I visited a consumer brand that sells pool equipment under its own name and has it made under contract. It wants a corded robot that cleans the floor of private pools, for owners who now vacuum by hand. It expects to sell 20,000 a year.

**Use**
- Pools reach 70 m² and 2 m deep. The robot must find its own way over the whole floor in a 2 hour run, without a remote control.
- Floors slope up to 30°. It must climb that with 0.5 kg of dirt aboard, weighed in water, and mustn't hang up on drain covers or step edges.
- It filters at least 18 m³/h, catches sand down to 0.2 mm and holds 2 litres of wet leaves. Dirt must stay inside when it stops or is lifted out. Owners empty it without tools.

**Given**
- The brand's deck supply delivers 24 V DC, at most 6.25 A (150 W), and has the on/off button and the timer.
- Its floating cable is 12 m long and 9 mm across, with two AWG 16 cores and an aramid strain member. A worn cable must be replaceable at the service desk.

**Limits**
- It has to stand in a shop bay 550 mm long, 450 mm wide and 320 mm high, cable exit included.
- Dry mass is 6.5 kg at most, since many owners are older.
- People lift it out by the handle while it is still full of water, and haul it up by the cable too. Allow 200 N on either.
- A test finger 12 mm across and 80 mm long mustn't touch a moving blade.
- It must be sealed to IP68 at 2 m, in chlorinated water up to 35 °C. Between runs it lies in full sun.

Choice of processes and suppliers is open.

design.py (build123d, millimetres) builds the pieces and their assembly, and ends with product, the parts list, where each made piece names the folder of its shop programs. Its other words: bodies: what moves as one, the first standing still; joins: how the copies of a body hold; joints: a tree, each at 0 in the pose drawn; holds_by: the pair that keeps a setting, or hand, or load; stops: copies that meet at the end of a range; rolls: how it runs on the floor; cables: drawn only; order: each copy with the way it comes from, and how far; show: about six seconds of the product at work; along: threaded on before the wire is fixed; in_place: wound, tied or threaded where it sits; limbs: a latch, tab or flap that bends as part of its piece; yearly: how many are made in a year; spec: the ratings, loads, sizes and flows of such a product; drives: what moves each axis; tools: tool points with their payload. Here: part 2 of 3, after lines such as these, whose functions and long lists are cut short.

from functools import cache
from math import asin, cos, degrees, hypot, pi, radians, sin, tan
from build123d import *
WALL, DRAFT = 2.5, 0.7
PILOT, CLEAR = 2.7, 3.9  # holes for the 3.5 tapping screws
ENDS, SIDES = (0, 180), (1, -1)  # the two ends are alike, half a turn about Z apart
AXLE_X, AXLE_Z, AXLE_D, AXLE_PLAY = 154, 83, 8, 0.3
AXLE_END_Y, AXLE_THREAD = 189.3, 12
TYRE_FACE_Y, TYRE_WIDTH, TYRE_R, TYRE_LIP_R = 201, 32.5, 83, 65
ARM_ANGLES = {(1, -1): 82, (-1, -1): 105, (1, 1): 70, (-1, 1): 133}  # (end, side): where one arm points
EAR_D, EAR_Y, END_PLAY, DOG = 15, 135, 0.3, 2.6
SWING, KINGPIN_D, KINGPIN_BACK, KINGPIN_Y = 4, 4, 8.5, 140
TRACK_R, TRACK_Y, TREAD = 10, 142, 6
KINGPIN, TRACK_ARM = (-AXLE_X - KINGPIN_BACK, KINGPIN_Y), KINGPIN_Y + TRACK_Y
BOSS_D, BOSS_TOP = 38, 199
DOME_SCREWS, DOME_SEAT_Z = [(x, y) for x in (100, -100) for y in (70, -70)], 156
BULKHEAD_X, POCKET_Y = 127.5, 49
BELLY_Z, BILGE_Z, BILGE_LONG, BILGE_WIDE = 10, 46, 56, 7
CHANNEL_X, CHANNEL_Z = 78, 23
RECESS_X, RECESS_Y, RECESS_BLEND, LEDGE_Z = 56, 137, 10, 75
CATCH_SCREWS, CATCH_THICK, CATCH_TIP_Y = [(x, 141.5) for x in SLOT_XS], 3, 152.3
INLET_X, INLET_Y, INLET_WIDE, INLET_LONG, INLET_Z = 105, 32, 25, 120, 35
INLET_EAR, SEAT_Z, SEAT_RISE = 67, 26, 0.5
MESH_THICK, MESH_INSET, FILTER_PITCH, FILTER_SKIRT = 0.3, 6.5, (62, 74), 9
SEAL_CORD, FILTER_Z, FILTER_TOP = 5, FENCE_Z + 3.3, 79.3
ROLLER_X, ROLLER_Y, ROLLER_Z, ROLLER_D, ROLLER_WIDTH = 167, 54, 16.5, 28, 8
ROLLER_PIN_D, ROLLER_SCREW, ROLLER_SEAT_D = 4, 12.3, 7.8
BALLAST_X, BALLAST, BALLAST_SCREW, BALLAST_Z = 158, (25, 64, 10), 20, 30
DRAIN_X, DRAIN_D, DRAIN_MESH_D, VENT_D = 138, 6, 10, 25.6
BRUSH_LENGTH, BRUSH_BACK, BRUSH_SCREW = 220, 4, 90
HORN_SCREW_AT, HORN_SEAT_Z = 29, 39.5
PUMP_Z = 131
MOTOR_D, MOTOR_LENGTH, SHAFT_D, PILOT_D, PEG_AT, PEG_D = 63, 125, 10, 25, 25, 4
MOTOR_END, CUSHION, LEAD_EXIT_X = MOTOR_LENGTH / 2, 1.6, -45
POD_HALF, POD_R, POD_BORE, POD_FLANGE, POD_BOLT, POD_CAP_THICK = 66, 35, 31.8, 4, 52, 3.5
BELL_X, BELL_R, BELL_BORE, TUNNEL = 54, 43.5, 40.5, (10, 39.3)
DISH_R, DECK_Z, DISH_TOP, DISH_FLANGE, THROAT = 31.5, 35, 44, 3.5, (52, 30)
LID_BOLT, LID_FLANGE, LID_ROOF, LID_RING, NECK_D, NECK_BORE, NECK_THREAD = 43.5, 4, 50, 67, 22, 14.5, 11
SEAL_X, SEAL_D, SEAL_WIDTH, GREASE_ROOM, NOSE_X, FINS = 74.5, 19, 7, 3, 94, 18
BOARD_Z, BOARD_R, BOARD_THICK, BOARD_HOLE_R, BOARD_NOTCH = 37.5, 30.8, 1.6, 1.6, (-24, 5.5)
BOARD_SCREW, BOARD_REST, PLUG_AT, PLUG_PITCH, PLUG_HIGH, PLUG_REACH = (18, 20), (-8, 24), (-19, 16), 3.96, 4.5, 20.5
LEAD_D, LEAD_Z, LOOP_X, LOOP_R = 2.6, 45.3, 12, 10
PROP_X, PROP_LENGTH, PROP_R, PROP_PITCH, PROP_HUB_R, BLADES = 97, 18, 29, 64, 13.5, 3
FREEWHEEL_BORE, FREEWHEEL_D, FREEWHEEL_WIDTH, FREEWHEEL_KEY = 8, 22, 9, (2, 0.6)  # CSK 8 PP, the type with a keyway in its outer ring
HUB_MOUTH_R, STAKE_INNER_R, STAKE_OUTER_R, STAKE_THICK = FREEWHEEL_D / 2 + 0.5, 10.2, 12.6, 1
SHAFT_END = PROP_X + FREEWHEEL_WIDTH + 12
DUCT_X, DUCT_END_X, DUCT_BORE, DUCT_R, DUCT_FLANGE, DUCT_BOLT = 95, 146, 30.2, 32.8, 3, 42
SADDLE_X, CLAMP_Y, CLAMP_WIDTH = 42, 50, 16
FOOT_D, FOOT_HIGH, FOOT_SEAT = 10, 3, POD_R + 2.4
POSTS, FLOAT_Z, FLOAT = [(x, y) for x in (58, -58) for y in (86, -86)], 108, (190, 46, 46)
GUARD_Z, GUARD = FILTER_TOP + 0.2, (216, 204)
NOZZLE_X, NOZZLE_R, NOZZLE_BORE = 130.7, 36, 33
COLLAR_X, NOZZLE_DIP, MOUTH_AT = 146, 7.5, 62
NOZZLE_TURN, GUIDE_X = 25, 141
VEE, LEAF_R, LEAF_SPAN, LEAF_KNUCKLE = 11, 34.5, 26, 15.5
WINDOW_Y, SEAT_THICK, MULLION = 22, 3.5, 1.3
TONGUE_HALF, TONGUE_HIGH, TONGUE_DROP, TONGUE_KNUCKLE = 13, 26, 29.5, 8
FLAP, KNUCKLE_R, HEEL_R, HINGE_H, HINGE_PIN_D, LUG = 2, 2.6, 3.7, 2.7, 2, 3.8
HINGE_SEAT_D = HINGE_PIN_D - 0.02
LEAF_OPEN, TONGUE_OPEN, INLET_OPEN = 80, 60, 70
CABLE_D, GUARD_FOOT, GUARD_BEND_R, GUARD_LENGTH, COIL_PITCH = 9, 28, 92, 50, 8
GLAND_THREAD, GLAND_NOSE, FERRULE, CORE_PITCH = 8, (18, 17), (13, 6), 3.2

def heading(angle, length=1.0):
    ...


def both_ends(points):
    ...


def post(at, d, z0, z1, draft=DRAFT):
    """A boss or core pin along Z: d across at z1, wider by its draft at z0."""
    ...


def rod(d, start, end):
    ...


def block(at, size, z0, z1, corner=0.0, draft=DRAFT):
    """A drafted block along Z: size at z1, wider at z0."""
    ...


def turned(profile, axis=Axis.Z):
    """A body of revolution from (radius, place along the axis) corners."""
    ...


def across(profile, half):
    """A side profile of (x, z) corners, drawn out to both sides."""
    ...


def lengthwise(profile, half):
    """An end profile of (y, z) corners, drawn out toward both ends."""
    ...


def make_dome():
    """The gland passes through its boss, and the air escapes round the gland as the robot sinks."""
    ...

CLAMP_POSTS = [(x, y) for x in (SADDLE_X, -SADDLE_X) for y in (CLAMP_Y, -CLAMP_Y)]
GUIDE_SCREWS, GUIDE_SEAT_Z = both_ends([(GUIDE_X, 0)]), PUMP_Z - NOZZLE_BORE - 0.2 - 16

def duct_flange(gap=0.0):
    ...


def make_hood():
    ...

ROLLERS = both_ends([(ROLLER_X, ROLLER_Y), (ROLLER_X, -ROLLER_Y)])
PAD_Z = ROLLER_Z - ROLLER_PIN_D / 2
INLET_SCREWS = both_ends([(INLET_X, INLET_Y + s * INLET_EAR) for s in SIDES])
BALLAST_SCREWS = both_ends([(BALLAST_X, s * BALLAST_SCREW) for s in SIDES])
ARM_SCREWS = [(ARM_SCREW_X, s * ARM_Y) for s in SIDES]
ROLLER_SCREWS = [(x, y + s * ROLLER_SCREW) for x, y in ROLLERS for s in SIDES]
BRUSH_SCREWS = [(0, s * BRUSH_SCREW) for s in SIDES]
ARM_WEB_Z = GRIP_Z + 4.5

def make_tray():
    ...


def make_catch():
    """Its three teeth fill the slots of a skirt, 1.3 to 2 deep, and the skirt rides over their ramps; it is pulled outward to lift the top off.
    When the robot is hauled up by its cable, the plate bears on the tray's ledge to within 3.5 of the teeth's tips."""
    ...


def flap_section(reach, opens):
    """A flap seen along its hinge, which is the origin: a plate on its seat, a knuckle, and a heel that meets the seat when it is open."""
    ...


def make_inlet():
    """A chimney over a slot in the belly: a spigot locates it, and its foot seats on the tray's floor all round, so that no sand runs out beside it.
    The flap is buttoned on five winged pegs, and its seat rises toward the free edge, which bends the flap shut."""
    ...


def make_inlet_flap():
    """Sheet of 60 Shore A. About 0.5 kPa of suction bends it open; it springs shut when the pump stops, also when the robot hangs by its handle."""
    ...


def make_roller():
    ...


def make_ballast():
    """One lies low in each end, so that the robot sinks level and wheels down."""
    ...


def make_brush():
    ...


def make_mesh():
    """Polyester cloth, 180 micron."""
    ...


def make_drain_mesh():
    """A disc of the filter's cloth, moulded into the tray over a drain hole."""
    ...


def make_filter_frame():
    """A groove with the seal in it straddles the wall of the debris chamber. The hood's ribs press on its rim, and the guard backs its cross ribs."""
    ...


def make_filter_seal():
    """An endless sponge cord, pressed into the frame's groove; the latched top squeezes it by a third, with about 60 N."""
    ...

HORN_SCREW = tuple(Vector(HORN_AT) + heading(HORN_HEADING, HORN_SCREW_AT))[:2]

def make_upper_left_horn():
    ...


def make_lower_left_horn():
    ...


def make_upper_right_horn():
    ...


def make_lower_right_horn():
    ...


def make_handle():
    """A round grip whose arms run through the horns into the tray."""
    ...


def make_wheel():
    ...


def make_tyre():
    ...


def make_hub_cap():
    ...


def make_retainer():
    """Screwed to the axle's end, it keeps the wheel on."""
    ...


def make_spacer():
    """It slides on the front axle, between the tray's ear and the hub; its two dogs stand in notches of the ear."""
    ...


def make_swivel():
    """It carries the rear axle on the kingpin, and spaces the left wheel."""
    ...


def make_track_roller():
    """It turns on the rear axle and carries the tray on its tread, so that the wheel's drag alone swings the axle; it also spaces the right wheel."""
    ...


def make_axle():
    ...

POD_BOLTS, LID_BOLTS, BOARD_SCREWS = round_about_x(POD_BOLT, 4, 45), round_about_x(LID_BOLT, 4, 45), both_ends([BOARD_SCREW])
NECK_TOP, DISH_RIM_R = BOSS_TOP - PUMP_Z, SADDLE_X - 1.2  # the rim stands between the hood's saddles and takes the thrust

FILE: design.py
def flange_outline(r, bolt):
    with BuildSketch() as outline:
        Circle(r)
        with PolarLocations(bolt - 5, 4, 45):
            SlotCenterToCenter(10, 11)
        fillet([v for v in outline.vertices() if hypot(v.X, v.Y) < r + 0.1 and min(abs(v.X), abs(v.Y)) > 1], 3)
        with PolarLocations(bolt, 4, 45):
            Circle(2.25, mode=Mode.SUBTRACT)
    return outline.sketch


def between_flanges():
    """The backs of the flanges lean, for draft."""
    back = POD_HALF - POD_FLANGE
    return across([(-back + 0.37, 0), (-back - 0.63, 100), (back + 0.63, 100), (back - 0.37, 0), (back + 0.63, -100), (-back - 0.63, -100)], 100).rotate(Axis.X, 90)


def over(z):
    """All that lies above an underside at about z, which leans up to both sides for draft."""
    return lengthwise([(0, z - 0.31), (50, z + 0.19), (50, 99), (-50, 99), (-50, z + 0.19)], 47)


def pod_bore(s):
    """Half of the barrel, 0.3 to 0.85 clear of the motor, and its bell with a counterbore for an O-ring of 2.5 cord."""
    end = BELL_X + 3
    return turned([(0, 0), (POD_BORE, 0), (POD_BORE + end * tan(radians(0.55)), s * end), (POD_BORE + 1.8, s * (end + 1.2)), (BELL_BORE - 0.05, s * (end + 2)), (BELL_BORE, s * (POD_HALF - 3.2)),
                   (BELL_BORE + 1.9, s * (POD_HALF - 3.2)), (BELL_BORE + 1.95, s * (POD_HALF - 0.4)), (BELL_BORE + 2.3, s * POD_HALF), (0, s * POD_HALF)], Axis.X)


def pod_tunnel():
    """The motor's plug and leads slide along it, ahead of the motor, into the dish."""
    length = POD_HALF - THROAT[0] / 2
    return block((-TUNNEL[1] + 7.5, 0), (15, TUNNEL[0]), POD_HALF - 4, POD_HALF - length - 2, draft=0.55).rotate(Axis.Y, -90).mirror(Plane.XY)


@cache
def pod_dish():
    """The room of the board, open to the motor through a throat, with its two bosses and two rests."""
    with BuildPart() as dish:
        add(post((0, 0), 2 * DISH_R - 0.2, DISH_TOP, DECK_Z))
        add(block((0, 0), THROAT, DECK_Z + 1, 22, 4))
        add([post(at, 6, DECK_Z - 1, BOARD_Z) for at in BOARD_SCREWS] + [post(at, 3, DECK_Z - 1, BOARD_Z) for at in both_ends([BOARD_REST])], mode=Mode.SUBTRACT)
        add([post(at, 2.2, BOARD_Z + 1, BOARD_Z - 8.6, 0.25) for at in BOARD_SCREWS])
    return dish.part


def make_pod():
    """A barrel that lies close round the motor and passes its heat to the pool, with a dish on top for the board."""
    wall = DISH_R + 3
    with BuildPart() as flanges:
        with BuildSketch(Plane.YZ.offset(POD_HALF - POD_FLANGE - 0.5)):
            add(flange_outline(BELL_R + 2, POD_BOLT))
        extrude(amount=POD_FLANGE + 0.5, taper=1)
        mirror(about=Plane.YZ)
        add(between_flanges(), mode=Mode.SUBTRACT)
    with BuildPart() as rim_flange:
        with BuildSketch(Plane.XY.offset(DISH_TOP - DISH_FLANGE - 0.5)):
            add(flange_outline(DISH_RIM_R, LID_BOLT))
        extrude(amount=DISH_FLANGE + 0.5, taper=1)
        add(over(DISH_TOP - DISH_FLANGE), mode=Mode.INTERSECT)
    with BuildPart() as pod:
        half = [(POD_R, BELL_X), (BELL_R, BELL_X + 2.2), (BELL_R, POD_HALF), (0, POD_HALF)]
        add(turned([*[(r, -x) for r, x in half[::-1]], *half], Axis.X))
        add([flanges.part, rim_flange.part, post((0, 0), 2 * wall, DECK_Z - 4, DISH_TOP - 1, 0) & over(DECK_Z - 2.8)])
        add(post((0, 0), 2 * wall, 20, DECK_Z, 0) & block((0, 0), (99, THROAT[1] + 6), 0, 99, draft=0))
        for x, y in BOARD_SCREWS:
            add(block((x, 0.95 * y), (5.6, 8.4), 20, DECK_Z, 2.7, 0))
        side, roof_z = TUNNEL[0] / 2 + 3, TUNNEL[1] + 3
        add(lengthwise([(side, POD_R - 3), (side, roof_z), (0, roof_z + 0.2), (-side, roof_z), (-side, POD_R - 3)], 12).translate((-BELL_X + 9.5, 0, 0)))
        add(block((0, 0), (10, 3.2), 1 - POD_R, -BELL_R - 2))  # a keel for the gate
        add([pod_bore(1), pod_bore(-1), pod_tunnel(), pod_dish()], mode=Mode.SUBTRACT)
    return pod.part


def lid_body():
    """The lid with a solid neck, in whose top lies a seat for the gland's O-ring. Its lip centres it in the dish, and a groove holds an O-ring of 2.5 cord."""
    lip, groove, top = DISH_R - 1.7, LID_RING / 2, LID_ROOF + 2.8
    with BuildPart() as lid:
        with BuildSketch(Plane.XY.offset(DISH_TOP)):
            add(flange_outline(DISH_RIM_R, LID_BOLT))
        extrude(amount=LID_FLANGE, taper=1)
        add(turned([(0, DISH_TOP - 1.5), (DISH_R - 0.6, DISH_TOP - 1.5), (DISH_R - 0.15, DISH_TOP - 0.8), (DISH_R - 0.15, DISH_TOP + 1), (lip + 2.9, DISH_TOP + LID_FLANGE), (lip + 2.7, top - 2), (lip + 0.7, top), (0, top)]))
        add(post((0, 0), NECK_D, LID_ROOF, NECK_TOP))
        add([turned([(0, DISH_TOP - 2), (lip, DISH_TOP - 2), (lip - 0.2, LID_ROOF - 0.8), (lip - 1, LID_ROOF), (0, LID_ROOF)]),
             turned([(groove, DISH_TOP), (groove + 3.3, DISH_TOP), (groove + 3.3, DISH_TOP + 1.9), (groove, DISH_TOP + 1.9)]), post((0, 0), 19.8, NECK_TOP - 1.2, NECK_TOP, 0)], mode=Mode.SUBTRACT)
    return lid.part


def make_lid():
    """With gland, cable, ferrule and potting it is the spare part for a worn cable."""
    with BuildPart() as lid:
        add(lid_body())
        add([post((0, 0), NECK_BORE, LID_ROOF - 1, NECK_TOP, 0), post((0, 0), 16, NECK_TOP - NECK_THREAD, NECK_TOP, 0)], mode=Mode.SUBTRACT)  # M16 x 1.5 for the gland
    return lid.part


def make_pod_cap():
    """It centres the motor by its pilot and holds it by two pegs, and carries two 10 x 19 x 7 lip seals with grease between them.
    Its fins reach to the duct's mouth, 10 apart, and keep fingers from the propeller."""
    face, boss, seat, pilot = POD_HALF + POD_CAP_THICK, MOTOR_END + CUSHION, SEAL_D / 2, PILOT_D / 2 + 0.05
    with BuildPart() as cap:
        with BuildSketch(Plane.YZ.offset(POD_HALF)):
            add(flange_outline(BELL_R + 2, POD_BOLT))
            Circle(BELL_BORE - 1.5, mode=Mode.SUBTRACT)
        extrude(amount=POD_CAP_THICK, taper=1)
        add(turned([(BELL_BORE - 0.1, POD_HALF + 1), (BELL_BORE - 0.1, POD_HALF - 2.95), (BELL_BORE - 0.55, POD_HALF - 3.15), (BELL_BORE - 0.6, POD_HALF - 5.5), (BELL_BORE - 1.1, POD_HALF - 6.5), (BELL_BORE - 2.5, POD_HALF - 6.5),
                    (BELL_BORE - 2.7, face - 2.5), (pilot + 2.8, SEAL_X - 1.2), (pilot + 2.7, boss), (pilot + 0.3, boss), (pilot, boss + 0.3), (pilot - 0.08, SEAL_X - 2.5), (SHAFT_D / 2 + 1, SEAL_X - 2.5), (SHAFT_D / 2 + 1, SEAL_X),
                    (seat - 0.18, SEAL_X), (seat, NOSE_X - 0.6), (seat + 0.5, NOSE_X), (seat + 2.5, NOSE_X), (seat + 3, NOSE_X - 1), (seat + 3.2, SEAL_X + 2.4), (BELL_BORE - 0.5, face - 0.01), (BELL_BORE - 0.1, face - 1)], Axis.X))
        rib = across([(POD_HALF - 2, BELL_BORE - 1.5), (POD_HALF - 2, BELL_BORE - 0.12), (POD_HALF - 5.3, BELL_BORE - 0.12), (POD_HALF - 6.2, BELL_BORE - 1.5)], 0.6)
        add([rib.rotate(Axis.X, 60 * k) for k in range(6)])  # ribs guide it in the bore, with 0.1 of play a side
        peg = turned([(0, MOTOR_END - 4), (PEG_D / 2 - 0.6, MOTOR_END - 4), (PEG_D / 2 - 0.03, MOTOR_END - 3), (PEG_D / 2 + 0.12, face + 2.5), (0, face + 2.5)], Axis.X)
        add([peg.translate((0, s * PEG_AT, 0)) for s in SIDES])
        fin = across([(face + 1, DUCT_R - 0.4), (NOSE_X, DUCT_R - 0.8), (NOSE_X, DUCT_R - 6), (SEAL_X, 19)], 2)
        fin &= across([(face, -0.9), (DUCT_X, -0.65), (DUCT_X, 0.65), (face, 0.9)], 40).rotate(Axis.X, 90)
        add([fin.rotate(Axis.X, 360 / FINS * k) for k in range(FINS)])
    return cap.part


def make_stator():
    """The motor's case: the can with its magnets, two end shields with pilots and fixing holes, and the outlet of the leads.
    One ball bearing in the shields locates the shaft and the other floats; they are drawn as part of the case"""
    r = MOTOR_D / 2
    end = [(r - 2.5, MOTOR_END - 8), (SHAFT_D / 2 + 0.05, MOTOR_END - 8), (SHAFT_D / 2 + 0.05, MOTOR_END + 3), (PILOT_D / 2 - 0.4, MOTOR_END + 3), (PILOT_D / 2, MOTOR_END + 2.6), (PILOT_D / 2, MOTOR_END), (r - 1, MOTOR_END), (r, MOTOR_END - 1)]
    with BuildPart() as stator:
        add(turned([*end, *[(r, -x) for r, x in end[::-1]]], Axis.X))
        with BuildSketch(Plane.YZ.offset(-25)):
            Circle(r - 2)
            Circle(22, mode=Mode.SUBTRACT)
            Rectangle(MOTOR_D, 16, mode=Mode.SUBTRACT)
        extrude(amount=70)
        add([rod(8, (LEAD_EXIT_X, s * 11.5, 0), (LEAD_EXIT_X, s * (r - 1), 0)) for s in SIDES])
        add(block((LEAD_EXIT_X - 4, 0), (8, TUNNEL[0] - 1), r - 1, r + 5.5, 1, 0))
        add([rod(PEG_D + 0.2, (x * (MOTOR_END - 6), s * PEG_AT, 0), (x * MOTOR_END, s * PEG_AT, 0)) for x in SIDES for s in SIDES], mode=Mode.SUBTRACT)
    return stator.part


def make_rotor():
    """Armature, commutator and a ground stainless shaft; past the seals each end steps down to an n6 seat for a freewheel, and an M8 thread."""
    r, seat, thread_x = SHAFT_D / 2, FREEWHEEL_BORE / 2, PROP_X + FREEWHEEL_WIDTH - 1
    end = [(r + 2, MOTOR_END - 8.1), (r, MOTOR_END - 8.1), (r, PROP_X - 1.2), (r - 0.3, PROP_X), (seat + 0.008, PROP_X), (seat + 0.008, thread_x), (seat, thread_x), (seat, SHAFT_END - 0.8), (seat - 0.8, SHAFT_END), (0, SHAFT_END)]
    armature = [(r + 2, -51), (11, -51), (11, -34), (17, -34), (19, -25), (21.5, -25), (21.5, 45), (19, 45), (17, 52), (r + 2, 52)]
    with BuildPart() as rotor:
        add(turned([*[(r, -x) for r, x in end[::-1]], *armature, *end], Axis.X))
    return rotor.part


def helicoid(r0, r1, below, above, half_angle):
    """What lies from below to above the middle surface of one blade; the propeller's axis is Z."""
    sections = []
    for k in range(9):
        angle = half_angle * (k / 4 - 1)
        z, way = PROP_LENGTH / 2 + PROP_PITCH * angle / 360, heading(angle)
        sections.append(Wire.make_polygon([way * r + Vector(0, 0, z + h) for r, h in ((r0, below), (r1, below), (r1, above), (r0, above))]))
    return Solid.make_loft(sections)


@cache
def under_blades():
    """The side of the propeller's parting that faces the motor: up to the middle of each blade, and back down between them."""
    ramp = helicoid(PROP_HUB_R - 1.5, 90, -60, 0, 180 / BLADES)
    with BuildPart() as under:
        add([post((0, 0), 2 * PROP_HUB_R - 2, -80, PROP_LENGTH / 2, 0), *[ramp.rotate(Axis.Z, k * 360 / BLADES) for k in range(BLADES)], post((0, 0), 170, -80, 0.6, 0)])
        split(bisect_by=Plane.XY.offset(PROP_LENGTH - 0.6), keep=Keep.BOTTOM)
    return under.part


def freewheel_key(play=0.0):
    return block((FREEWHEEL_D / 2, 0), (2 * (FREEWHEEL_KEY[1] + play), FREEWHEEL_KEY[0] + 2 * play), 0.5 - 10 * play, FREEWHEEL_WIDTH + 10 * play, draft=0)


def make_propeller():
    """Six straight ribs and a key in its hub grip a freewheel, on which its shoulder bears with the thrust.
    The hub's rim is then heat-staked over the freewheel's outer ring, clear of its seal, and keeps the propeller on the other way."""
    seat = FREEWHEEL_D / 2
    with BuildPart() as blade:
        with BuildSketch() as outline:
            Polygon((0, 0), heading(-42, 45), (45, 0), heading(42, 45), align=None)
            Circle(PROP_R, mode=Mode.INTERSECT)
            fillet([v for v in outline.vertices() if hypot(v.X, v.Y) > PROP_R - 1 and abs(v.Y) > 1], 8)
        extrude(amount=PROP_LENGTH)
        add(helicoid(PROP_HUB_R - 1.5, PROP_R + 2, -1.2, 1.2, 50), mode=Mode.INTERSECT)
    with BuildPart() as propeller:
        add(post((0, 0), 2 * PROP_HUB_R - 0.3, 0, PROP_LENGTH) - under_blades())  # the hub's draft runs both ways from the parting
        add(post((0, 0), 2 * PROP_HUB_R - 0.3, PROP_LENGTH, 0) & under_blades())
        add([blade.part.rotate(Axis.Z, k * 360 / BLADES) for k in range(BLADES)])
        add(turned([(0, 0), (HUB_MOUTH_R, 0), (seat + 0.22, 0.5), (seat + 0.12, FREEWHEEL_WIDTH), (seat - 1.2, FREEWHEEL_WIDTH), (seat - 1.2, FREEWHEEL_WIDTH + 2), (seat, FREEWHEEL_WIDTH + 2.4),
                    (seat + 0.1, PROP_LENGTH), (0, PROP_LENGTH)]), mode=Mode.SUBTRACT)
        rib = across([(seat + 0.25, 0.4), (seat - 0.04, 1.4), (seat - 0.04, FREEWHEEL_WIDTH), (seat + 0.6, FREEWHEEL_WIDTH), (seat + 0.6, 0.4)], 0.5)
        add([freewheel_key(), *[rib.rotate(Axis.Z, 30 + 60 * k) for k in range(6)]])
        add(turned([(STAKE_INNER_R, 0), (STAKE_OUTER_R, 0), (STAKE_OUTER_R, -STAKE_THICK), (STAKE_INNER_R, -STAKE_THICK)]))
    return propeller.part


def make_duct():
    """The shroud of a propeller, with vanes that take the swirl out of the jet, and the spigot of the nozzle."""
    face = BULKHEAD_X + DUCT_FLANGE
    with BuildPart() as duct:
        with BuildSketch(Plane.XZ) as section:
            Polygon((DUCT_X, DUCT_BORE + 0.33), (BULKHEAD_X, DUCT_BORE), (DUCT_END_X, DUCT_BORE + 0.18), (DUCT_END_X, DUCT_R - 0.8), (DUCT_END_X - 1, DUCT_R - 0.14), (face, DUCT_R),
                    (BULKHEAD_X, DUCT_R + 0.1), (DUCT_X, DUCT_R - 0.23), align=None)
            fillet(section.vertices().group_by(Axis.X)[0].sort_by(Axis.Y)[0], 1.5)
        revolve(axis=Axis.X)
        with BuildSketch(Plane.YZ.offset(BULKHEAD_X)):
            add(duct_flange())
            Circle(DUCT_R - 1, mode=Mode.SUBTRACT)
            with Locations((DUCT_BOLT, 0), (-DUCT_BOLT, 0)):
                Circle(2.25, mode=Mode.SUBTRACT)
        extrude(amount=DUCT_FLANGE)
        for turn in (0, 60, 120):
            vane = across([(BULKHEAD_X, -0.9), (DUCT_END_X - 1, -0.6), (DUCT_END_X - 1, 0.6), (BULKHEAD_X, 0.9)], DUCT_BORE + 1)
            add(vane.rotate(Axis.X, turn))
    return duct.part


def make_clamp():
    """Screwed down on the hood's posts, it squeezes the rubber foot in its pocket, which presses the pod into the saddle with about 50 N."""
    with BuildPart() as clamp:
        with BuildSketch(Plane.YZ):
            Circle(POD_R + 3)
            with Locations((0, -1.5)):
                Rectangle(2 * CLAMP_Y + 12, 3)
            Circle(POD_R, mode=Mode.SUBTRACT)
            Rectangle(200, 100, align=(Align.CENTER, Align.MIN), mode=Mode.SUBTRACT)
        extrude(amount=CLAMP_WIDTH, both=True)
        add(block((0, 0), (CLAMP_WIDTH - 1, 200), 0, -POD_R - 4), mode=Mode.INTERSECT)
        add(post((0, 0), FOOT_D + 3.8, -POD_R - 1, -FOOT_SEAT - WALL))
        add([post((0, 0), FOOT_D + 1, -30, -FOOT_SEAT), *[post((0, s * CLAMP_Y), CLEAR, -4, 1, 0) for s in SIDES]], mode=Mode.SUBTRACT)
    return clamp.part


def make_float():
    """Closed-cell polypropylene foam."""
    with BuildPart() as foam:
        add(block((0, 0), (FLOAT[0] - 2, FLOAT[1] - 2), 0, FLOAT[2], 10, 1.5))
        fillet(foam.edges().group_by(Axis.Z)[-1], 5)
        add([post((s * POSTS[0][0], 0), 11, FLOAT[2], 0, 1) for s in SIDES], mode=Mode.SUBTRACT)
    return foam.part


def make_guard():
    """A grille under the pump; its four wells hold the floats up. When the mesh clogs, the filter bears on it, and two pads of it on the clamps."""
    top = FLOAT_Z - GUARD_Z
    with BuildPart() as guard:
        with BuildSketch():
            RectangleRounded(*GUARD, 20)
            with GridLocations(11, 50, 19, 3):
                SlotOverall(45, 7, rotation=90, mode=Mode.SUBTRACT)
            with Locations([(x, y) for x in (-88, -77, -33, -22, -11, 0, 11, 22, 33, 77, 88) for y in (87, -87)]):
                SlotOverall(19, 7, rotation=90, mode=Mode.SUBTRACT)
        extrude(amount=WALL)
        add([post(at, 17, WALL, top) for at in POSTS])
        add([post(at, 12.6, -1, top - WALL) for at in POSTS], mode=Mode.SUBTRACT)
        add([post(at, CLEAR, 0, top + 1, 0) for at in POSTS], mode=Mode.SUBTRACT)
        add([block((0, s * 25), (GUARD[0] - 8, 1.6), WALL, WALL + 3.5) for s in SIDES])
        add([block((s * 38.5, 0), (1.8, 12), WALL, PUMP_Z - FOOT_SEAT - WALL - 0.4 - GUARD_Z) for s in SIDES])
    return guard.part


def make_board():
    """The reversing controller: a disc with a notch for the motor's leads."""
    with BuildPart() as board:
        with BuildSketch():
            Circle(BOARD_R)
            with Locations((BOARD_NOTCH[0] - 10, 0)):
                SlotCenterToCenter(20, 2 * BOARD_NOTCH[1], mode=Mode.SUBTRACT)
            with Locations(BOARD_SCREWS):
                Circle(BOARD_HOLE_R, mode=Mode.SUBTRACT)
            with Locations(both_ends([PLUG_AT])), GridLocations(0, PLUG_PITCH, 1, 2):
                Circle(0.85, mode=Mode.SUBTRACT)
        extrude(amount=BOARD_THICK)
    return board.part


# ---------------------------------------------------------------- nozzles

NOZZLE_WAY = Vector(cos(radians(NOZZLE_DIP)), 0, -sin(radians(NOZZLE_DIP)))
MOUTH = Location(Vector(COLLAR_X + 1.5, 0, 0) + NOZZLE_WAY * MOUTH_AT, (0, NOZZLE_DIP, 0))  # X out of the mouth, 0 on the ridge of the seat
GUIDE_HALF = NOZZLE_R * sin(radians(NOZZLE_TURN) + asin(2 / NOZZLE_R))
SCARF = [(NOZZLE_BORE + 1.75, COLLAR_X), (NOZZLE_R - 1.1, COLLAR_X + 3)]  # where collar and nozzle are welded


def guide_slot():
    return block((GUIDE_X, 0), (4.3, 2 * GUIDE_HALF), -60, -22, draft=0)


def make_collar():
    """It turns on the duct's spigot against a friction ring; the guide screw in its slot keeps it on and ends its travel."""
    with BuildPart() as collar:
        add(turned([(DUCT_R + 2, NOZZLE_X), (NOZZLE_R + 0.15, NOZZLE_X), (NOZZLE_R - 0.05, COLLAR_X + 3), *SCARF[::-1], (NOZZLE_BORE - 0.05, COLLAR_X), (NOZZLE_BORE + 0.08, NOZZLE_X + 2.8),
                    (DUCT_R + 1.55, NOZZLE_X + 2.8), (DUCT_R + 1.6, NOZZLE_X + 0.5)], Axis.X))
        add(guide_slot(), mode=Mode.SUBTRACT)
    return collar.part


def leaf_hinge(side):
    """Where a leaf turns, in the mouth: Z along the hinge, Y away from the seat on the +Y side."""
    along = Vector(-sin(radians(VEE)), side * cos(radians(VEE)), 0)
    out = Vector(cos(radians(VEE)), side * sin(radians(VEE)), 0)
    return Plane(along * LEAF_SPAN + out * HINGE_H, x_dir=along, z_dir=along.cross(out))


TONGUE_HINGE = Plane((HINGE_H, 0, -TONGUE_DROP), x_dir=(0, 0, -1), z_dir=(0, -1, 0))


def hinge_lug(z0, z1):
    """Its outer flank leans further than the seat does, for draft."""
    with BuildPart() as lug:
        with BuildSketch(Plane.XY.offset(z0)):
            Circle(2.8)
            Polygon((-2.8, 0), (-2.8, -HINGE_H - 0.5), (3.65, -HINGE_H - 0.5), heading(VEE + 2, 2.8), align=None)
            Circle(HINGE_SEAT_D / 2, mode=Mode.SUBTRACT)
        extrude(amount=z1 - z0)
        add(Solid.make_cone(HINGE_SEAT_D / 2 + 0.3, HINGE_SEAT_D / 2, 0.5, Plane((0, 0, z1), z_dir=(0, 0, z0 - z1))), mode=Mode.SUBTRACT)  # lead-in for the pin
    return lug.solid()


def roof(back):
    """All that lies behind the V of the leaves' seat, set back by so much."""
    drop = 60 * tan(radians(VEE))
    return Solid.extrude(Face(Wire.make_polygon([(-back, 0, -60), (-back - drop, 60, -60), (-90, 60, -60), (-90, -60, -60), (-back - drop, -60, -60)])), (0, 0, 120))


def nozzle_lugs():
    lugs = [(leaf_hinge(side), LEAF_KNUCKLE) for side in SIDES] + [(TONGUE_HINGE, TONGUE_KNUCKLE)]
    return [hinge * hinge_lug(s * (knuckle + 0.2), s * (knuckle + 0.2 + LUG)) for hinge, knuckle in lugs for s in SIDES]


def make_nozzle():
    """A tube that dips a little: turned on its collar, it aims the jet up to 3 degrees aside, which trims the course. The rib on top shows the setting.
    Its mouth is a roof-shaped seat with a mullion, a sill and the lugs of the three flaps."""
    root = -MOUTH_AT - 8
    with BuildPart() as window:  # bevelled on the inside, so that the jet fills it
        with BuildSketch():
            edge = [(2, WINDOW_Y), *[(-back - y * tan(radians(VEE)), y) for back, y in ((1.3, WINDOW_Y), (SEAT_THICK + 0.2, WINDOW_Y + 2.4))], (-12, WINDOW_Y + 2.4)]
            Polygon(*edge, *[(x, -y) for x, y in edge[::-1]], align=None)
        extrude(amount=NOZZLE_R, both=True)
        with BuildSketch(Plane.YZ.offset(-13)):
            Circle(NOZZLE_BORE - 0.8)
            with Locations((0, -TONGUE_DROP - 2)):
                Rectangle(2 * TONGUE_HALF + 2, 11, mode=Mode.SUBTRACT)
        extrude(amount=16, mode=Mode.INTERSECT)
    with BuildPart() as room:
        add(turned([(0, root - 1), (NOZZLE_BORE + 0.2, root - 1), (NOZZLE_BORE - 0.5, 1), (0, 1)], Axis.X))
        add(roof(SEAT_THICK), mode=Mode.INTERSECT)
        add(window.part)
        with BuildSketch():
            Polygon((3, MULLION), (-1.8, MULLION), (-7, 0.6), (-7, -0.6), (-1.8, -MULLION), (3, -MULLION), align=None)
        extrude(amount=NOZZLE_R, both=True, mode=Mode.SUBTRACT)
    with BuildPart() as nozzle:
        add(turned([(0, root), (NOZZLE_R, root), (NOZZLE_R - 0.4, 1), (0, 1)], Axis.X))
        add(roof(0), mode=Mode.INTERSECT)
        with BuildSketch(Plane.XZ):
            Polygon((6 - MOUTH_AT, NOZZLE_R - 1), (-4, NOZZLE_R - 1), (-4, NOZZLE_R + 3.2), (-5, NOZZLE_R + 4.2), (6 - MOUTH_AT, NOZZLE_R - 0.2), align=None)
        extrude(amount=1.4, both=True)
        add(room.part, mode=Mode.SUBTRACT)
        add(across([(-2.4, -TONGUE_DROP - 4), (0, -TONGUE_DROP - 4), (0, 3.5 - TONGUE_DROP), (-2.4, 3.5 - TONGUE_DROP)], TONGUE_KNUCKLE + 0.2 + LUG))
        add(nozzle_lugs())
        add(MOUTH.inverse() * turned([(0, 100), (0, COLLAR_X), *SCARF, (50, COLLAR_X + 3), (50, 100)], Axis.X), mode=Mode.SUBTRACT)
    return nozzle.part


def tongue_outline(gap=0.0):
    """Seen from in front; 0 on the nozzle's axis."""
    r = TONGUE_HALF + gap
    with BuildSketch() as outline:
        with Locations((0, TONGUE_HIGH - TONGUE_DROP - 1.4 * TONGUE_HALF)):
            Ellipse(r, 1.4 * TONGUE_HALF + gap)
            Rectangle(2 * r, 30, align=(Align.CENTER, Align.MAX))
    return outline.sketch


def hinge_bore(half):
    """It runs right through a knuckle, with a lead-in at each end."""
    r = HINGE_PIN_D / 2 + 0.125
    return turned([(0, -half), (r + 0.3, -half), (r + 0.05, 0.5 - half), (r, 0), (r + 0.05, half - 0.5), (r + 0.3, half), (0, half)])


def make_right_leaf():
    """Its hinge is Z, with the nozzle's top toward +Z."""
    face = Plane((-LEAF_SPAN, -5, 0), x_dir=(-1, 0, 0), z_dir=(0, 1, 0))
    with BuildPart() as leaf:
        extrude(flap_section(LEAF_SPAN - 0.15, LEAF_OPEN), LEAF_R, both=True)
        with BuildSketch(face):
            Circle(LEAF_R)
            add(tongue_outline(0.6), mode=Mode.SUBTRACT)
            with Locations([(-LEAF_SPAN, s * (LEAF_KNUCKLE + 10)) for s in SIDES]):
                Rectangle(8.2, 20, mode=Mode.SUBTRACT)
        extrude(amount=12, mode=Mode.INTERSECT)
        add(hinge_bore(LEAF_KNUCKLE), mode=Mode.SUBTRACT)
    return leaf.part


def make_left_leaf():
    with BuildPart() as leaf:
        add(make_right_leaf())
        mirror(about=Plane.XY, mode=Mode.REPLACE)
    return leaf.part


def make_tongue():
    with BuildPart() as tongue:
        extrude(flap_section(TONGUE_HIGH + 1, TONGUE_OPEN), TONGUE_HALF + 1, both=True)
        with BuildSketch(Plane((-TONGUE_DROP, -5, 0), x_dir=(0, 0, -1), z_dir=(0, 1, 0))):
            add(tongue_outline())
            with Locations([(s * (TONGUE_KNUCKLE + 5), -TONGUE_DROP - 6.5) for s in SIDES]):
                Rectangle(10, 20.6, mode=Mode.SUBTRACT)
        extrude(amount=12, mode=Mode.INTERSECT)
        add(hinge_bore(TONGUE_KNUCKLE), mode=Mode.SUBTRACT)
    return tongue.part


# ---------------------------------------------------------------- bought parts

def guard_line(s):
    """The place and the direction of the cable, s above the gland's nut."""
    a = s / GUARD_BEND_R
    return Vector(GUARD_BEND_R * (1 - cos(a)), 0, GUARD_FOOT + GUARD_BEND_R * sin(a)), Vector(sin(a), 0, cos(a))


def gland_hexagon(z, high):
    with BuildPart() as hexagon:
        with BuildSketch(Plane.XY.offset(z)):
            RegularPolygon(11, 6, major_radius=False, rotation=20)
            Circle(12.3, mode=Mode.INTERSECT)
        extrude(amount=high)
    return hexagon.part


def make_gland():
    """M16 x 1.5; its sealing insert is drawn as part of it"""
    with BuildPart() as gland:
        add([post((0, 0), 16, -GLAND_THREAD, 0, 0), gland_hexagon(0, 5), post((0, 0), GLAND_NOSE[0], 0, GLAND_NOSE[1], 0)])
        Hole(CABLE_D / 2 + 0.05)
    return gland.part


def make_gland_nut():
    """The gland's cap nut, with a spiral bend guard."""
    coil = []
    for k in range(67):
        s, turn = COIL_PITCH * (k - 3) / 12, k * pi / 6
        at, way = guard_line(s)
        r = 9.3 - 2.4 * s / GUARD_LENGTH
        coil.append(at + Vector(way.Z, 0, -way.X) * r * cos(turn) + Vector(0, r * sin(turn), 0))
    with BuildPart() as gland:
        add([turned([(0, 9), (10.8, 9), (10.9, 19), (10, GUARD_FOOT), (0, GUARD_FOOT)]), gland_hexagon(8, 11.5)])
        path = Edge.make_spline(coil)
        with BuildSketch(Plane(path @ 0, z_dir=path % 0)):
            Circle(1.9)
        sweep(path=path, is_frenet=True)
        at, way = guard_line(GUARD_LENGTH - 9.5)
        add(Plane(at, z_dir=guard_line(GUARD_LENGTH - 4)[1]) * turned([(0, 0), (9.6, 0), (9.3, 9), (8, 10), (0, 10)]))
        add([post((0, 0), CABLE_D + 0.1, 0, GUARD_FOOT + 0.5, 0), post((0, 0), GLAND_NOSE[0], 0, GLAND_NOSE[1], 0)], mode=Mode.SUBTRACT)
        add(rod(CABLE_D + 0.6, at - way * 0.5, guard_line(GUARD_LENGTH + 1.5)[0]), mode=Mode.SUBTRACT)
    return gland.part


FERRULE_Z = NECK_TOP - GLAND_THREAD - FERRULE[1]


def make_ferrule():
    """Crimped on the cable's jacket and on its aramid strain member, folded back; it bears on the gland's foot with the pull on the cable."""
    return ring([(CABLE_D / 2, 0), (FERRULE[0] / 2, 0), (FERRULE[0] / 2, FERRULE[1]), (CABLE_D / 2, FERRULE[1])])


def make_potting():
    """Poured into the neck round the ferrule and a bared length of each core, it also stops water that creeps along inside the cable."""
    foot, bore, thread_z = NECK_TOP - GLAND_THREAD, NECK_BORE / 2 - 0.02, NECK_TOP - NECK_THREAD + 0.02
    with BuildPart() as resin:
        add(turned([(0, LID_ROOF), (bore, LID_ROOF), (bore, thread_z), (7.98, thread_z), (7.98, foot), (FERRULE[0] / 2 + 0.02, foot), (FERRULE[0] / 2 + 0.02, FERRULE_Z), (0, FERRULE_Z)]))
        add([rod(LEAD_D + 0.3, (-0.2, s * CORE_PITCH / 2, FERRULE_Z + 1), (0.8, s * CORE_PITCH / 2, LID_ROOF - 1)) for s in SIDES], mode=Mode.SUBTRACT)
    return resin.part


def pan_screw(d, length, head, high, point):
    with BuildPart() as screw:
        add(turned([(0, -length), (d * (0.1 if point else 0.39), -length), (d / 2, -length + (0.8 if point else 0.12) * d), (d / 2, 0), (head / 2, 0), (head / 2, 0.55 * high), (0.43 * head, 0.85 * high), (0.32 * head, high), (0, high)]))
        with BuildSketch(Plane.XY.offset(high)):
            Rectangle(0.55 * head, 0.2 * d)
            Rectangle(0.2 * d, 0.55 * head)
        extrude(amount=-0.55 * high, mode=Mode.SUBTRACT)
    return screw.part


def make_screw():
    return pan_screw(3.5, 13, 6.6, 2.9, True)


def make_long_screw():
    return pan_screw(3.5, 22, 6.6, 2.9, True)


def make_board_screw():
    return pan_screw(2.9, 9.5, 5.5, 2.4, True)

def make_guide_screw():
    return pan_screw(4, 16, 8, 3.1, False)


def make_machine_screw():
    return pan_screw(4, 10, 8, 3.1, False)


def socket_screw(length):
    with BuildPart() as bolt:
        add(turned([(0, -length), (1.55, -length), (2, 0.5 - length), (2, 0), (3.5, 0), (3.5, 3.6), (3.15, 4), (0, 4)]))
        with BuildSketch(Plane.XY.offset(4)):
            RegularPolygon(1.5, 6, major_radius=False)
        extrude(amount=-2.2, mode=Mode.SUBTRACT)
    return bolt.part


def make_pod_bolt():
    return socket_screw(14)


def make_duct_bolt():
    return socket_screw(12)


def lock_nut(d, flats, hexagon, high):
    with BuildPart() as nut:
        with BuildSketch():
            RegularPolygon(flats / 2, 6, major_radius=False)
        extrude(amount=hexagon)
        add(turned([(0, hexagon), (0.47 * flats, hexagon), (0.4 * flats, high), (0, high)]))
        Hole(d / 2, 2 * high)
    return nut.part


def make_nut():
    return lock_nut(4, 7, 3.2, 5)


def make_propeller_nut():
    return lock_nut(8, 13, 6.8, 9.2)


def dowel(d, length):
    with BuildPart() as pin:
        Cylinder(d / 2, length, align=(Align.CENTER, Align.CENTER, Align.MIN))
        chamfer(pin.edges().filter_by(GeomType.CIRCLE), d / 10)
    return pin.part


def knurled_pin(d, length, start, end):
    """A plain journal but for a straight knurl, whose ridges stand 0.04 proud"""
    with BuildPart() as pin:
        add(dowel(d, length))
        groove = across([(d / 2 + 0.05, start), (d / 2 - 0.1, start + 0.3), (d / 2 - 0.1, end - 0.3), (d / 2 + 0.05, end)], 0.1)
        add([groove.rotate(Axis.Z, 45 * k) for k in range(8)], mode=Mode.SUBTRACT)
    return pin.part


LEAF_PIN, TONGUE_PIN, KINGPIN_LENGTH = (*(2 * (knuckle + 0.2 + LUG) for knuckle in (LEAF_KNUCKLE, TONGUE_KNUCKLE)), 20)


def make_leaf_pin():
    return knurled_pin(HINGE_PIN_D, LEAF_PIN, LEAF_PIN - LUG, LEAF_PIN - 0.3)


def make_tongue_pin():
    return knurled_pin(HINGE_PIN_D, TONGUE_PIN, TONGUE_PIN - LUG, TONGUE_PIN - 0.3)


def make_kingpin():
    return knurled_pin(KINGPIN_D, KINGPIN_LENGTH, 6, KINGPIN_LENGTH - 6)


def make_roller_pin():
    return dowel(ROLLER_PIN_D, 20)


def ring(profile):
    with BuildPart() as part:
        add(turned(profile))
    return part.part


def make_freewheel_inner():
    """Pressed on the shaft and clamped by the nut; its own keyway stays empty and isn't drawn"""
    return ring([(FREEWHEEL_BORE / 2, 0), (6.6, 0), (6.6, FREEWHEEL_WIDTH), (FREEWHEEL_BORE / 2, FREEWHEEL_WIDTH)])


def make_freewheel_outer():
    """With its two seals and a keyway; the sprags and balls between the rings aren't drawn."""
    r, w = FREEWHEEL_D / 2, FREEWHEEL_WIDTH
    with BuildPart() as outer:
        add(turned([(6.65, 0.3), (9.2, 0.3), (9.2, 0), (r, 0), (r, w), (9.2, w), (9.2, w - 0.3), (6.65, w - 0.3)]))
        add(freewheel_key(0.05), mode=Mode.SUBTRACT)
    return outer.part


def make_foot():
    return ring([(0, 0), (FOOT_D / 2, 0), (FOOT_D / 2, -FOOT_HIGH), (0, -FOOT_HIGH)])


def make_lip_seal():
    """DIN 3760 AS, 10 x 19 x 7: a sprung lip, and a dust lip behind it."""
    r, out = SHAFT_D / 2, SEAL_D / 2
    return ring([(r + 0.6, 0), (out, 0), (out, SEAL_WIDTH), (out - 1.2, SEAL_WIDTH), (out - 1.2, 1.4), (r + 1.6, 1.4), (r + 1.6, 5.5), (r + 0.6, 5.5), (r - 0.05, 4.4), (r + 0.6, 3), (r + 0.6, 1.2), (r, 0.3)])


def o_ring(bore, cord):
    with BuildPart() as part:
        Torus((bore + cord) / 2, cord / 2)
    return part.part


def make_pod_ring():
    return o_ring(80, 2.5)


def make_lid_ring():
    return o_ring(LID_RING, 2.5)


def make_cushion():
    return o_ring(PILOT_D, 2)


def make_friction_ring():
    return o_ring(65, 2)


def make_gland_ring():
    return o_ring(16, 1.5)


def make_socket():
    """JST VH, 3.96 pitch, side entry: the plug comes from +X."""
    with BuildPart() as socket:
        with Locations((4, 0, 0)):
            Box(3.2, 7.9, 8.5, align=(Align.MIN, Align.CENTER, Align.MIN))
        with Locations((4, 0, PLUG_HIGH + 3.05)):
            Box(9.4, 5.4, 0.95, align=(Align.MIN, Align.CENTER, Align.MIN))
        with Locations((0, 0, -3.7)), GridLocations(0, PLUG_PITCH, 1, 2):
            Box(1.14, 1.14, PLUG_HIGH + 3.7, align=(Align.CENTER, Align.CENTER, Align.MIN))
        with Locations((-0.57, 0, PLUG_HIGH)), GridLocations(0, PLUG_PITCH, 1, 2):
            Box(15.5, 1.14, 1.14, align=(Align.MIN, Align.CENTER, Align.CENTER))
    return socket.part


def make_plug():
    with BuildPart() as plug:
        with Locations((PLUG_REACH, 0, PLUG_HIGH - 0.4)):
            Box(13.3, 7.9, 6.8, align=(Align.MAX, Align.CENTER, Align.CENTER))
        with Locations((0, 0, PLUG_HIGH)), GridLocations(0, PLUG_PITCH, 1, 2):
            Box(15.5, 1.1, 1.1, align=(Align.MIN, Align.CENTER, Align.CENTER), mode=Mode.SUBTRACT)
    return plug.part


# ---------------------------------------------------------------- places

def facing(at, way):
    """A part whose own +Z points that way: a screw's head, a nut's top."""
    return Location(Plane(at, z_dir=way))


UP, DOWN, ALONG = (0, 0, 1), (0, 0, -1), (1, 0, 0)
PUMP = Location((0, 0, PUMP_Z))
PUMP_ENDS = [PUMP * Rot(0, 0, end) for end in ENDS]
ON_SHAFT = lambda x: Location(Plane((x, 0, 0), x_dir=(0, 0, -1), z_dir=ALONG))
MOUTHS = [end * MOUTH for end in PUMP_ENDS]
INLETS = [Rot(0, 0, end) * Pos(INLET_X, INLET_Y, 0) for end in ENDS]
LEAF_HINGES = {side: [mouth * Location(leaf_hinge(side)) for mouth in MOUTHS] for side in SIDES}
TONGUE_HINGES = [mouth * Location(TONGUE_HINGE) for mouth in MOUTHS]
WHEELS = [Location(Plane((end * AXLE_X, side * TYRE_FACE_Y, AXLE_Z), x_dir=(cos(radians(a)), 0, sin(radians(a))), z_dir=(0, side, 0))) for (end, side), a in ARM_ANGLES.items()]
BOARD = PUMP * Pos(0, 0, BOARD_Z)
PLUGS = [BOARD * Rot(0, 0, end) * Pos(*PLUG_AT, BOARD_THICK) for end in ENDS]
ON_AXLE = lambda end, y: Location(Plane((end * AXLE_X, y, AXLE_Z), x_dir=ALONG, z_dir=(0, y, 0)))

if __name__ == "__main__":
    screw, long_screw, machine_screw, nut, leaf_pin = make_screw(), make_long_screw(), make_machine_screw(), make_nut(), make_leaf_pin()
    pod_bolt, duct_bolt, cushion, ballast, foot = make_pod_bolt(), make_duct_bolt(), make_cushion(), make_ballast(), make_foot()
    wheel, tyre, hub_cap, retainer, spacer, axle = make_wheel(), make_tyre(), make_hub_cap(), make_retainer(), make_spacer(), make_axle()
    catch, inlet, inlet_flap, roller, roller_pin, drain_mesh = make_catch(), make_inlet(), make_inlet_flap(), make_roller(), make_roller_pin(), make_drain_mesh()
    pod_cap, pod_ring, lip_seal, freewheel_inner, freewheel_outer = make_pod_cap(), make_pod_ring(), make_lip_seal(), make_freewheel_inner(), make_freewheel_outer()
    propeller, propeller_nut, duct, clamp, foam = make_propeller(), make_propeller_nut(), make_duct(), make_clamp(), make_float()
    collar, nozzle, left_leaf, right_leaf, tongue = make_collar(), make_nozzle(), make_left_leaf(), make_right_leaf(), make_tongue()
    tongue_pin, friction_ring, guide_screw, board_screw, socket, plug = make_tongue_pin(), make_friction_ring(), make_guide_screw(), make_board_screw(), make_socket(), make_plug()
    assembly = Compound(children=[
        Location() * make_tray(),  # Tray-1
        Location() * make_hood(),  # Hood-1
        Location() * make_dome(),  # Dome-1
        *[Pos(s * DRAIN_X, 0, BELLY_Z + WALL - MESH_THICK) * drain_mesh for s in SIDES],  # Drain mesh
        *[Rot(0, 0, end) * catch for end in ENDS],  # Catch
        *[at * inlet for at in INLETS],  # Inlet
        *[at * Pos(0, 0, INLET_Z) * inlet_flap for at in INLETS],  # Inlet flap
        *[facing((x, y, ROLLER_Z), (0, 1, 0)) * roller for x, y in ROLLERS],  # Roller
        *[facing((x, y - 10, ROLLER_Z), (0, 1, 0)) * roller_pin for x, y in ROLLERS],  # Roller pin
        *[Pos(s * BALLAST_X, 0, BALLAST_Z) * ballast for s in SIDES],  # Ballast
        Pos(0, 0, CHANNEL_Z) * make_brush(),  # Brush-1
        Pos(0, 0, FILTER_Z) * make_filter_frame(),  # Filter frame-1
        Pos(0, 0, FILTER_Z) * make_mesh(),  # Filter mesh-1
        Pos(0, 0, FILTER_Z - SEAL_CORD / 2 + 0.3) * make_filter_seal(),  # Filter seal-1
        Location() * make_handle(),  # Handle-1
        Location() * make_upper_left_horn(),  # Upper left horn-1
        Location() * make_lower_left_horn(),  # Lower left horn-1
        Location() * make_upper_right_horn(),  # Upper right horn-1
        Location() * make_lower_right_horn(),  # Lower right horn-1
        *[facing((s * AXLE_X, 0, AXLE_Z), (0, 1, 0)) * axle for s in SIDES],  # Axle
        *[ON_AXLE(1, -side * EAR_Y) * spacer for side in SIDES],  # Spacer
        ON_AXLE(-1, KINGPIN_Y) * make_swivel(),  # Swivel-1
        Pos(*KINGPIN, AXLE_Z - KINGPIN_LENGTH / 2) * make_kingpin(),  # Kingpin-1
        ON_AXLE(-1, -TRACK_Y) * make_track_roller(),  # Track roller-1
        *[at * wheel for at in WHEELS],  # Wheel
        *[at * tyre for at in WHEELS],  # Tyre
        *[at * Pos(0, 0, AXLE_END_Y - TYRE_FACE_Y) * retainer for at in WHEELS],  # Retainer
        *[at * hub_cap for at in WHEELS],  # Hub cap
        PUMP * make_pod(),  # Pod-1
        *[end * pod_cap for end in PUMP_ENDS],  # Pod cap
        *[end * ON_SHAFT(POD_HALF - 1.6) * pod_ring for end in PUMP_ENDS],  # Pod O-ring
        PUMP * make_stator(),  # Motor stator-1
        PUMP * make_rotor(),  # Motor rotor-1
        *[end * ON_SHAFT(MOTOR_END + CUSHION / 2) * cushion for end in PUMP_ENDS],  # Motor cushion
        *[end * ON_SHAFT(SEAL_X + k * (SEAL_WIDTH + GREASE_ROOM)) * lip_seal for end in PUMP_ENDS for k in (0, 1)],  # Lip seal
        PUMP * make_lid(),  # Lid-1
        PUMP * Pos(0, 0, DISH_TOP + 0.95) * make_lid_ring(),  # Lid O-ring-1
        PUMP * Pos(0, 0, FERRULE_Z) * make_ferrule(),  # Ferrule-1
        PUMP * make_potting(),  # Potting-1
        BOARD * make_board(),  # Control board-1
        *[at * socket for at in PLUGS],  # Socket
        *[at * plug for at in PLUGS],  # Plug
        *[end * ON_SHAFT(PROP_X) * freewheel_inner for end in PUMP_ENDS],  # Freewheel inner ring
        *[end * ON_SHAFT(PROP_X) * freewheel_outer for end in PUMP_ENDS],  # Freewheel outer ring
        *[end * ON_SHAFT(PROP_X) * propeller for end in PUMP_ENDS],  # Propeller
        *[end * ON_SHAFT(PROP_X + FREEWHEEL_WIDTH) * propeller_nut for end in PUMP_ENDS],  # Propeller nut
        *[PUMP * Pos(s * SADDLE_X, 0, 0) * clamp for s in SIDES],  # Clamp
        *[PUMP * facing((s * SADDLE_X, 0, -FOOT_SEAT), DOWN) * foot for s in SIDES],  # Clamp foot
        *[end * duct for end in PUMP_ENDS],  # Duct
        *[end * ON_SHAFT(NOZZLE_X + 1.3) * friction_ring for end in PUMP_ENDS],  # Friction ring
        *[end * collar for end in PUMP_ENDS],  # Collar
        *[at * nozzle for at in MOUTHS],  # Nozzle
        *[at * left_leaf for at in LEAF_HINGES[1]],  # Left leaf
        *[at * right_leaf for at in LEAF_HINGES[-1]],  # Right leaf
        *[at * tongue for at in TONGUE_HINGES],  # Tongue
        *[at * Pos(0, 0, -TONGUE_PIN / 2) * tongue_pin for at in TONGUE_HINGES],  # Tongue pin
        *[LEAF_HINGES[side][end] * Pos(0, 0, -LEAF_PIN / 2) * leaf_pin for end in (0, 1) for side in SIDES],  # Leaf pin
        *[Pos(0, s * POSTS[0][1], FLOAT_Z) * foam for s in SIDES],  # Float
        Pos(0, 0, GUARD_Z) * make_guard(),  # Guard-1
        Pos(0, 0, BOSS_TOP - 0.6) * make_gland_ring(),  # Gland O-ring-1
        Pos(0, 0, BOSS_TOP) * make_gland(),  # Gland-1
        Pos(0, 0, BOSS_TOP) * make_gland_nut(),  # Gland nut-1
        *[facing((*at, PAD_Z), DOWN) * screw for at in ROLLER_SCREWS],  # Roller screw
        *[facing((*at, LEDGE_Z - CATCH_THICK), DOWN) * screw for at in both_ends(CATCH_SCREWS)],  # Catch screw
        *[facing((*at, CHANNEL_Z - BRUSH_BACK), DOWN) * screw for at in BRUSH_SCREWS],  # Brush screw
        *[facing((*at, SEAT_Z + WALL), UP) * screw for at in INLET_SCREWS],  # Inlet screw
        *[facing((*at, ARM_WEB_Z + WALL), UP) * screw for at in ARM_SCREWS],  # Handle screw
        *[facing((HORN_SCREW[0], s * HORN_SCREW[1], HORN_SEAT_Z - WALL), DOWN) * screw for s in SIDES],  # Horn screw
        *[facing((*at, PUMP_Z - 3), DOWN) * screw for at in CLAMP_POSTS],  # Clamp screw
        *[facing((*at, DOME_SEAT_Z - WALL), DOWN) * screw for at in DOME_SCREWS],  # Dome screw
        *[facing((*at, FLOAT_Z - WALL), DOWN) * screw for at in POSTS],  # Guard screw
        *[facing((*at, BALLAST_Z + BALLAST[2]), UP) * long_screw for at in BALLAST_SCREWS],  # Ballast screw
        *[facing((*at, GUIDE_SEAT_Z), DOWN) * guide_screw for at in GUIDE_SCREWS],  # Guide screw
        *[BOARD * Pos(*at, BOARD_THICK) * board_screw for at in BOARD_SCREWS],  # Board screw
        *[at * Pos(0, 0, AXLE_END_Y - TYRE_FACE_Y + WALL) * machine_screw for at in WHEELS],  # Axle screw
        *[end * facing((POD_HALF + POD_CAP_THICK, *at), ALONG) * pod_bolt for end in PUMP_ENDS for at in POD_BOLTS],  # Pod bolt
        *[PUMP * Pos(*at, DISH_TOP + LID_FLANGE) * pod_bolt for at in LID_BOLTS],  # Lid bolt
        *[end * facing((BULKHEAD_X + DUCT_FLANGE, s * DUCT_BOLT, 0), ALONG) * duct_bolt for end in PUMP_ENDS for s in SIDES],  # Duct bolt
        *[end * facing((POD_HALF - POD_FLANGE, *at), (-1, 0, 0)) * nut for end in PUMP_ENDS for at in POD_BOLTS],  # Pod nut
        *[PUMP * facing((*at, DISH_TOP - DISH_FLANGE), DOWN) * nut for at in LID_BOLTS],  # Lid nut
        *[end * facing((BULKHEAD_X - WALL + 0.46, s * DUCT_BOLT, 0), (-1, 0, 0)) * nut for end in PUMP_ENDS for s in SIDES],  # Duct nut
    ])


# ---------------------------------------------------------------- product

def copies(name, count, first=1):
    return [f"{name}-{k}" for k in range(first, first + count)]


def moulded(name, material, finish, **more):
    return {name: {"folder": name.lower().replace(" ", "_"), "material": material, "finish": finish, **more}}


def stainless(standard):
    return {"bought": standard, "material": "stainless steel 316", "finish": "stainless steel"}


def thread(male, d, pitch, start, end):
    return {"male": male, "d": d, "pitch": pitch, "from": list(start), "to": list(end)}


def way_of(place, local):
    return list((place * Pos(*local)).position - place.position)


def put(names, way=None, travel=30):
    return {"put": [names] if isinstance(names, str) else names, **({"from": list(way), "travel": travel} if way else {})}


def flap_joint(name, on, hinge, opens):
    return {"name": name, "type": "hinge", "on": on, "moves": name, "at": list(hinge.position), "axis": way_of(hinge, DOWN), "range": [0, opens], "holds_by": "load"}


WHITE, PALE, BLACK = "#f3f2ef plastic", "#dcdcde plastic", "#15181d plastic"
END_NAMES = ("front", "rear")
WHEEL_NAMES = [f"{END_NAMES[end < 0]} {'left' if side > 0 else 'right'} wheel" for end, side in ARM_ANGLES]
MOTOR = "brushed DC motor 63 x 125, 24 V 150 W, 3000 rpm, with end shields and ball bearings, double stainless shaft"
FREEWHEEL = "sealed stainless sprag freewheel bearing CSK 8 PP, 8 x 22 x 9, 2.5 N m"
SLEEVES = ("Spacer-1", "Track roller-1", "Spacer-2", None)  # the rear left wheel has the swivel
OUTWARD = [(1, 0, 0), (-1, 0, 0)]
FLAPS = [  # joint, body that carries it, flap, seat, hinge, opening
    *[(f"{end} {hand} leaf", f"{end} nozzle", f"{hand.title()} leaf-{k + 1}", f"Nozzle-{k + 1}", LEAF_HINGES[side][k], LEAF_OPEN) for k, end in enumerate(END_NAMES) for hand, side in (("left", 1), ("right", -1))],
    *[(f"{end} tongue", f"{end} nozzle", f"Tongue-{k + 1}", f"Nozzle-{k + 1}", TONGUE_HINGES[k], TONGUE_OPEN) for k, end in enumerate(END_NAMES)],
]


def jet(end, share):
    return {name: opens * share for name, on, *_, opens in FLAPS if on == f"{end} nozzle"}


def suction(share):
    return {f"{end} inlet flap": INLET_OPEN * share for end in END_NAMES}


def nozzle_steps(k):
    mouth, tongue = way_of(MOUTHS[k], ALONG), way_of(TONGUE_HINGES[k], UP)
    steps = [put(f"Collar-{k + 1}"), put(f"Nozzle-{k + 1}", mouth), put(f"Tongue-{k + 1}", mouth), put(f"Tongue pin-{k + 1}", tongue)]
    for n, (hand, side) in enumerate((("Left", 1), ("Right", -1))):
        steps.append(put(f"{hand} leaf-{k + 1}", way_of(LEAF_HINGES[side][k], (0, 1, 0))))
        steps.append(put(f"Leaf pin-{2 * k + n + 1}", way_of(LEAF_HINGES[side][k], UP), 45))
    return steps


def cap_steps(k):
    out, into = OUTWARD[k], OUTWARD[1 - k]
    return [put(f"Pod cap-{k + 1}"), put(f"Lip seal-{2 * k + 1}", out), put(f"Lip seal-{2 * k + 2}", out), put(f"Pod O-ring-{k + 1}", into)]


def propeller_steps(k):
    return [put(f"Propeller-{k + 1}"), put([f"Freewheel inner ring-{k + 1}", f"Freewheel outer ring-{k + 1}"], OUTWARD[1 - k])]


def at_each_end(name, count, travel=30, inward=False):
    return [put(copies(name, count, count * k + 1), OUTWARD[1 - k if inward else k], travel) for k in (0, 1)]


def wheel_steps(k):
    way, n = way_of(WHEELS[k], UP), k + 1
    return [{"group": f"wheel {n}", "steps": [put(f"Wheel-{n}"), put(f"Tyre-{n}", way, 45)]},
            *([put(SLEEVES[k], way, 60)] if SLEEVES[k] else []), put(f"@wheel {n}", way, 60), put(f"Retainer-{n}", way), put(f"Axle screw-{n}", way), put(f"Hub cap-{n}", way)]


def supply_cable():
    top, way = guard_line(GUARD_LENGTH)
    through = [(top + way * 12 + heading_up(42) * 14, heading_up(46)), *[guard_line(GUARD_LENGTH * k / 4) for k in (4, 3, 2, 1, 0)], (Vector(0, 0, FERRULE_Z - NECK_TOP), Vector(UP))]
    return {"d": CABLE_D, "finish": "#0a6fe0 plastic", "through": [["frame", list(at + Vector(0, 0, BOSS_TOP)), list(-way)] for at, way in through]}


def heading_up(lean):
    return Vector(sin(radians(lean)), 0, cos(radians(lean)))


def lead(colour, through):
    return {"d": LEAD_D, "finish": f"{colour} plastic", "through": [["frame", [x, y, PUMP_Z + z], list(way)] for (x, y, z), way in through]}


PLUG_END = (PLUG_AT[0] + PLUG_REACH, BOARD_Z + BOARD_THICK + PLUG_HIGH)  # x and z of a plug's back


def supply_lead(side, colour):
    """One core, from the ferrule down through the potting, and in a loop under the lid into plug 1."""
    r, centre = LOOP_R - side * PLUG_PITCH / 2, Vector(LOOP_X, PLUG_AT[1] - LOOP_R)
    loop = [((*tuple(centre + heading(angle, r))[:2], z), heading(angle + 90)) for angle, z in ((-105, LEAD_Z), (0, LEAD_Z), (90, PLUG_END[1] + 0.8))]
    return lead(colour, [((0, side * CORE_PITCH / 2, FERRULE_Z), DOWN), *loop, ((PLUG_END[0], centre.Y + r, PLUG_END[1]), (-1, 0, 0))])


def motor_lead(side, colour):
    """From the motor's outlet along the tunnel, up through the board's notch and into plug 2."""
    y, z = side * CORE_PITCH / 2, MOTOR_D / 2 + 3
    return lead(colour, [((LEAD_EXIT_X, y, z), ALONG), ((LEAD_EXIT_X + 7, y, z), ALONG), ((BOARD_NOTCH[0] + 2, y, PLUG_END[1]), ALONG), ((-PLUG_END[0], side * PLUG_PITCH / 2 - PLUG_AT[1], PLUG_END[1]), ALONG)])


product = {
    "name": "Corded water-jet pool floor cleaner",
    "yearly": 20000,
    "pieces": {
        **moulded("Dome", "ASA", WHITE), **moulded("Hood", "ASA", BLACK), **moulded("Tray", "ASA", BLACK), **moulded("Catch", "ASA", WHITE),
        **moulded("Inlet", "ABS", "grey plastic"), **moulded("Inlet flap", "silicone", "#dcdcde rubber"), **moulded("Roller", "acetal (POM)", "#8b909a plastic"),
        **moulded("Filter frame", "PP", WHITE), **moulded("Filter mesh", "fabric", "#c9d3d6 fabric"), **moulded("Drain mesh", "fabric", "#c9d3d6 fabric"), **moulded("Ballast", "stainless steel 316", "stainless steel"),
        **moulded("Handle", "ASA", BLACK),
        **{name: piece for half in ("Upper", "Lower") for hand in ("left", "right") for name, piece in moulded(f"{half} {hand} horn", "ASA", "#e2e2e6 plastic").items()},
        **moulded("Axle", "stainless steel 316", "stainless steel"), **moulded("Spacer", "acetal (POM)", BLACK), **moulded("Retainer", "acetal (POM)", WHITE),
        **moulded("Swivel", "acetal (POM)", BLACK), **moulded("Track roller", "acetal (POM)", BLACK),
        **moulded("Wheel", "PP", PALE), **moulded("Tyre", "TPE", BLACK), **moulded("Hub cap", "PP", PALE),
        **moulded("Pod", "PP-GF30", "dark grey plastic"), **moulded("Pod cap", "PP-GF30", "dark grey plastic"),
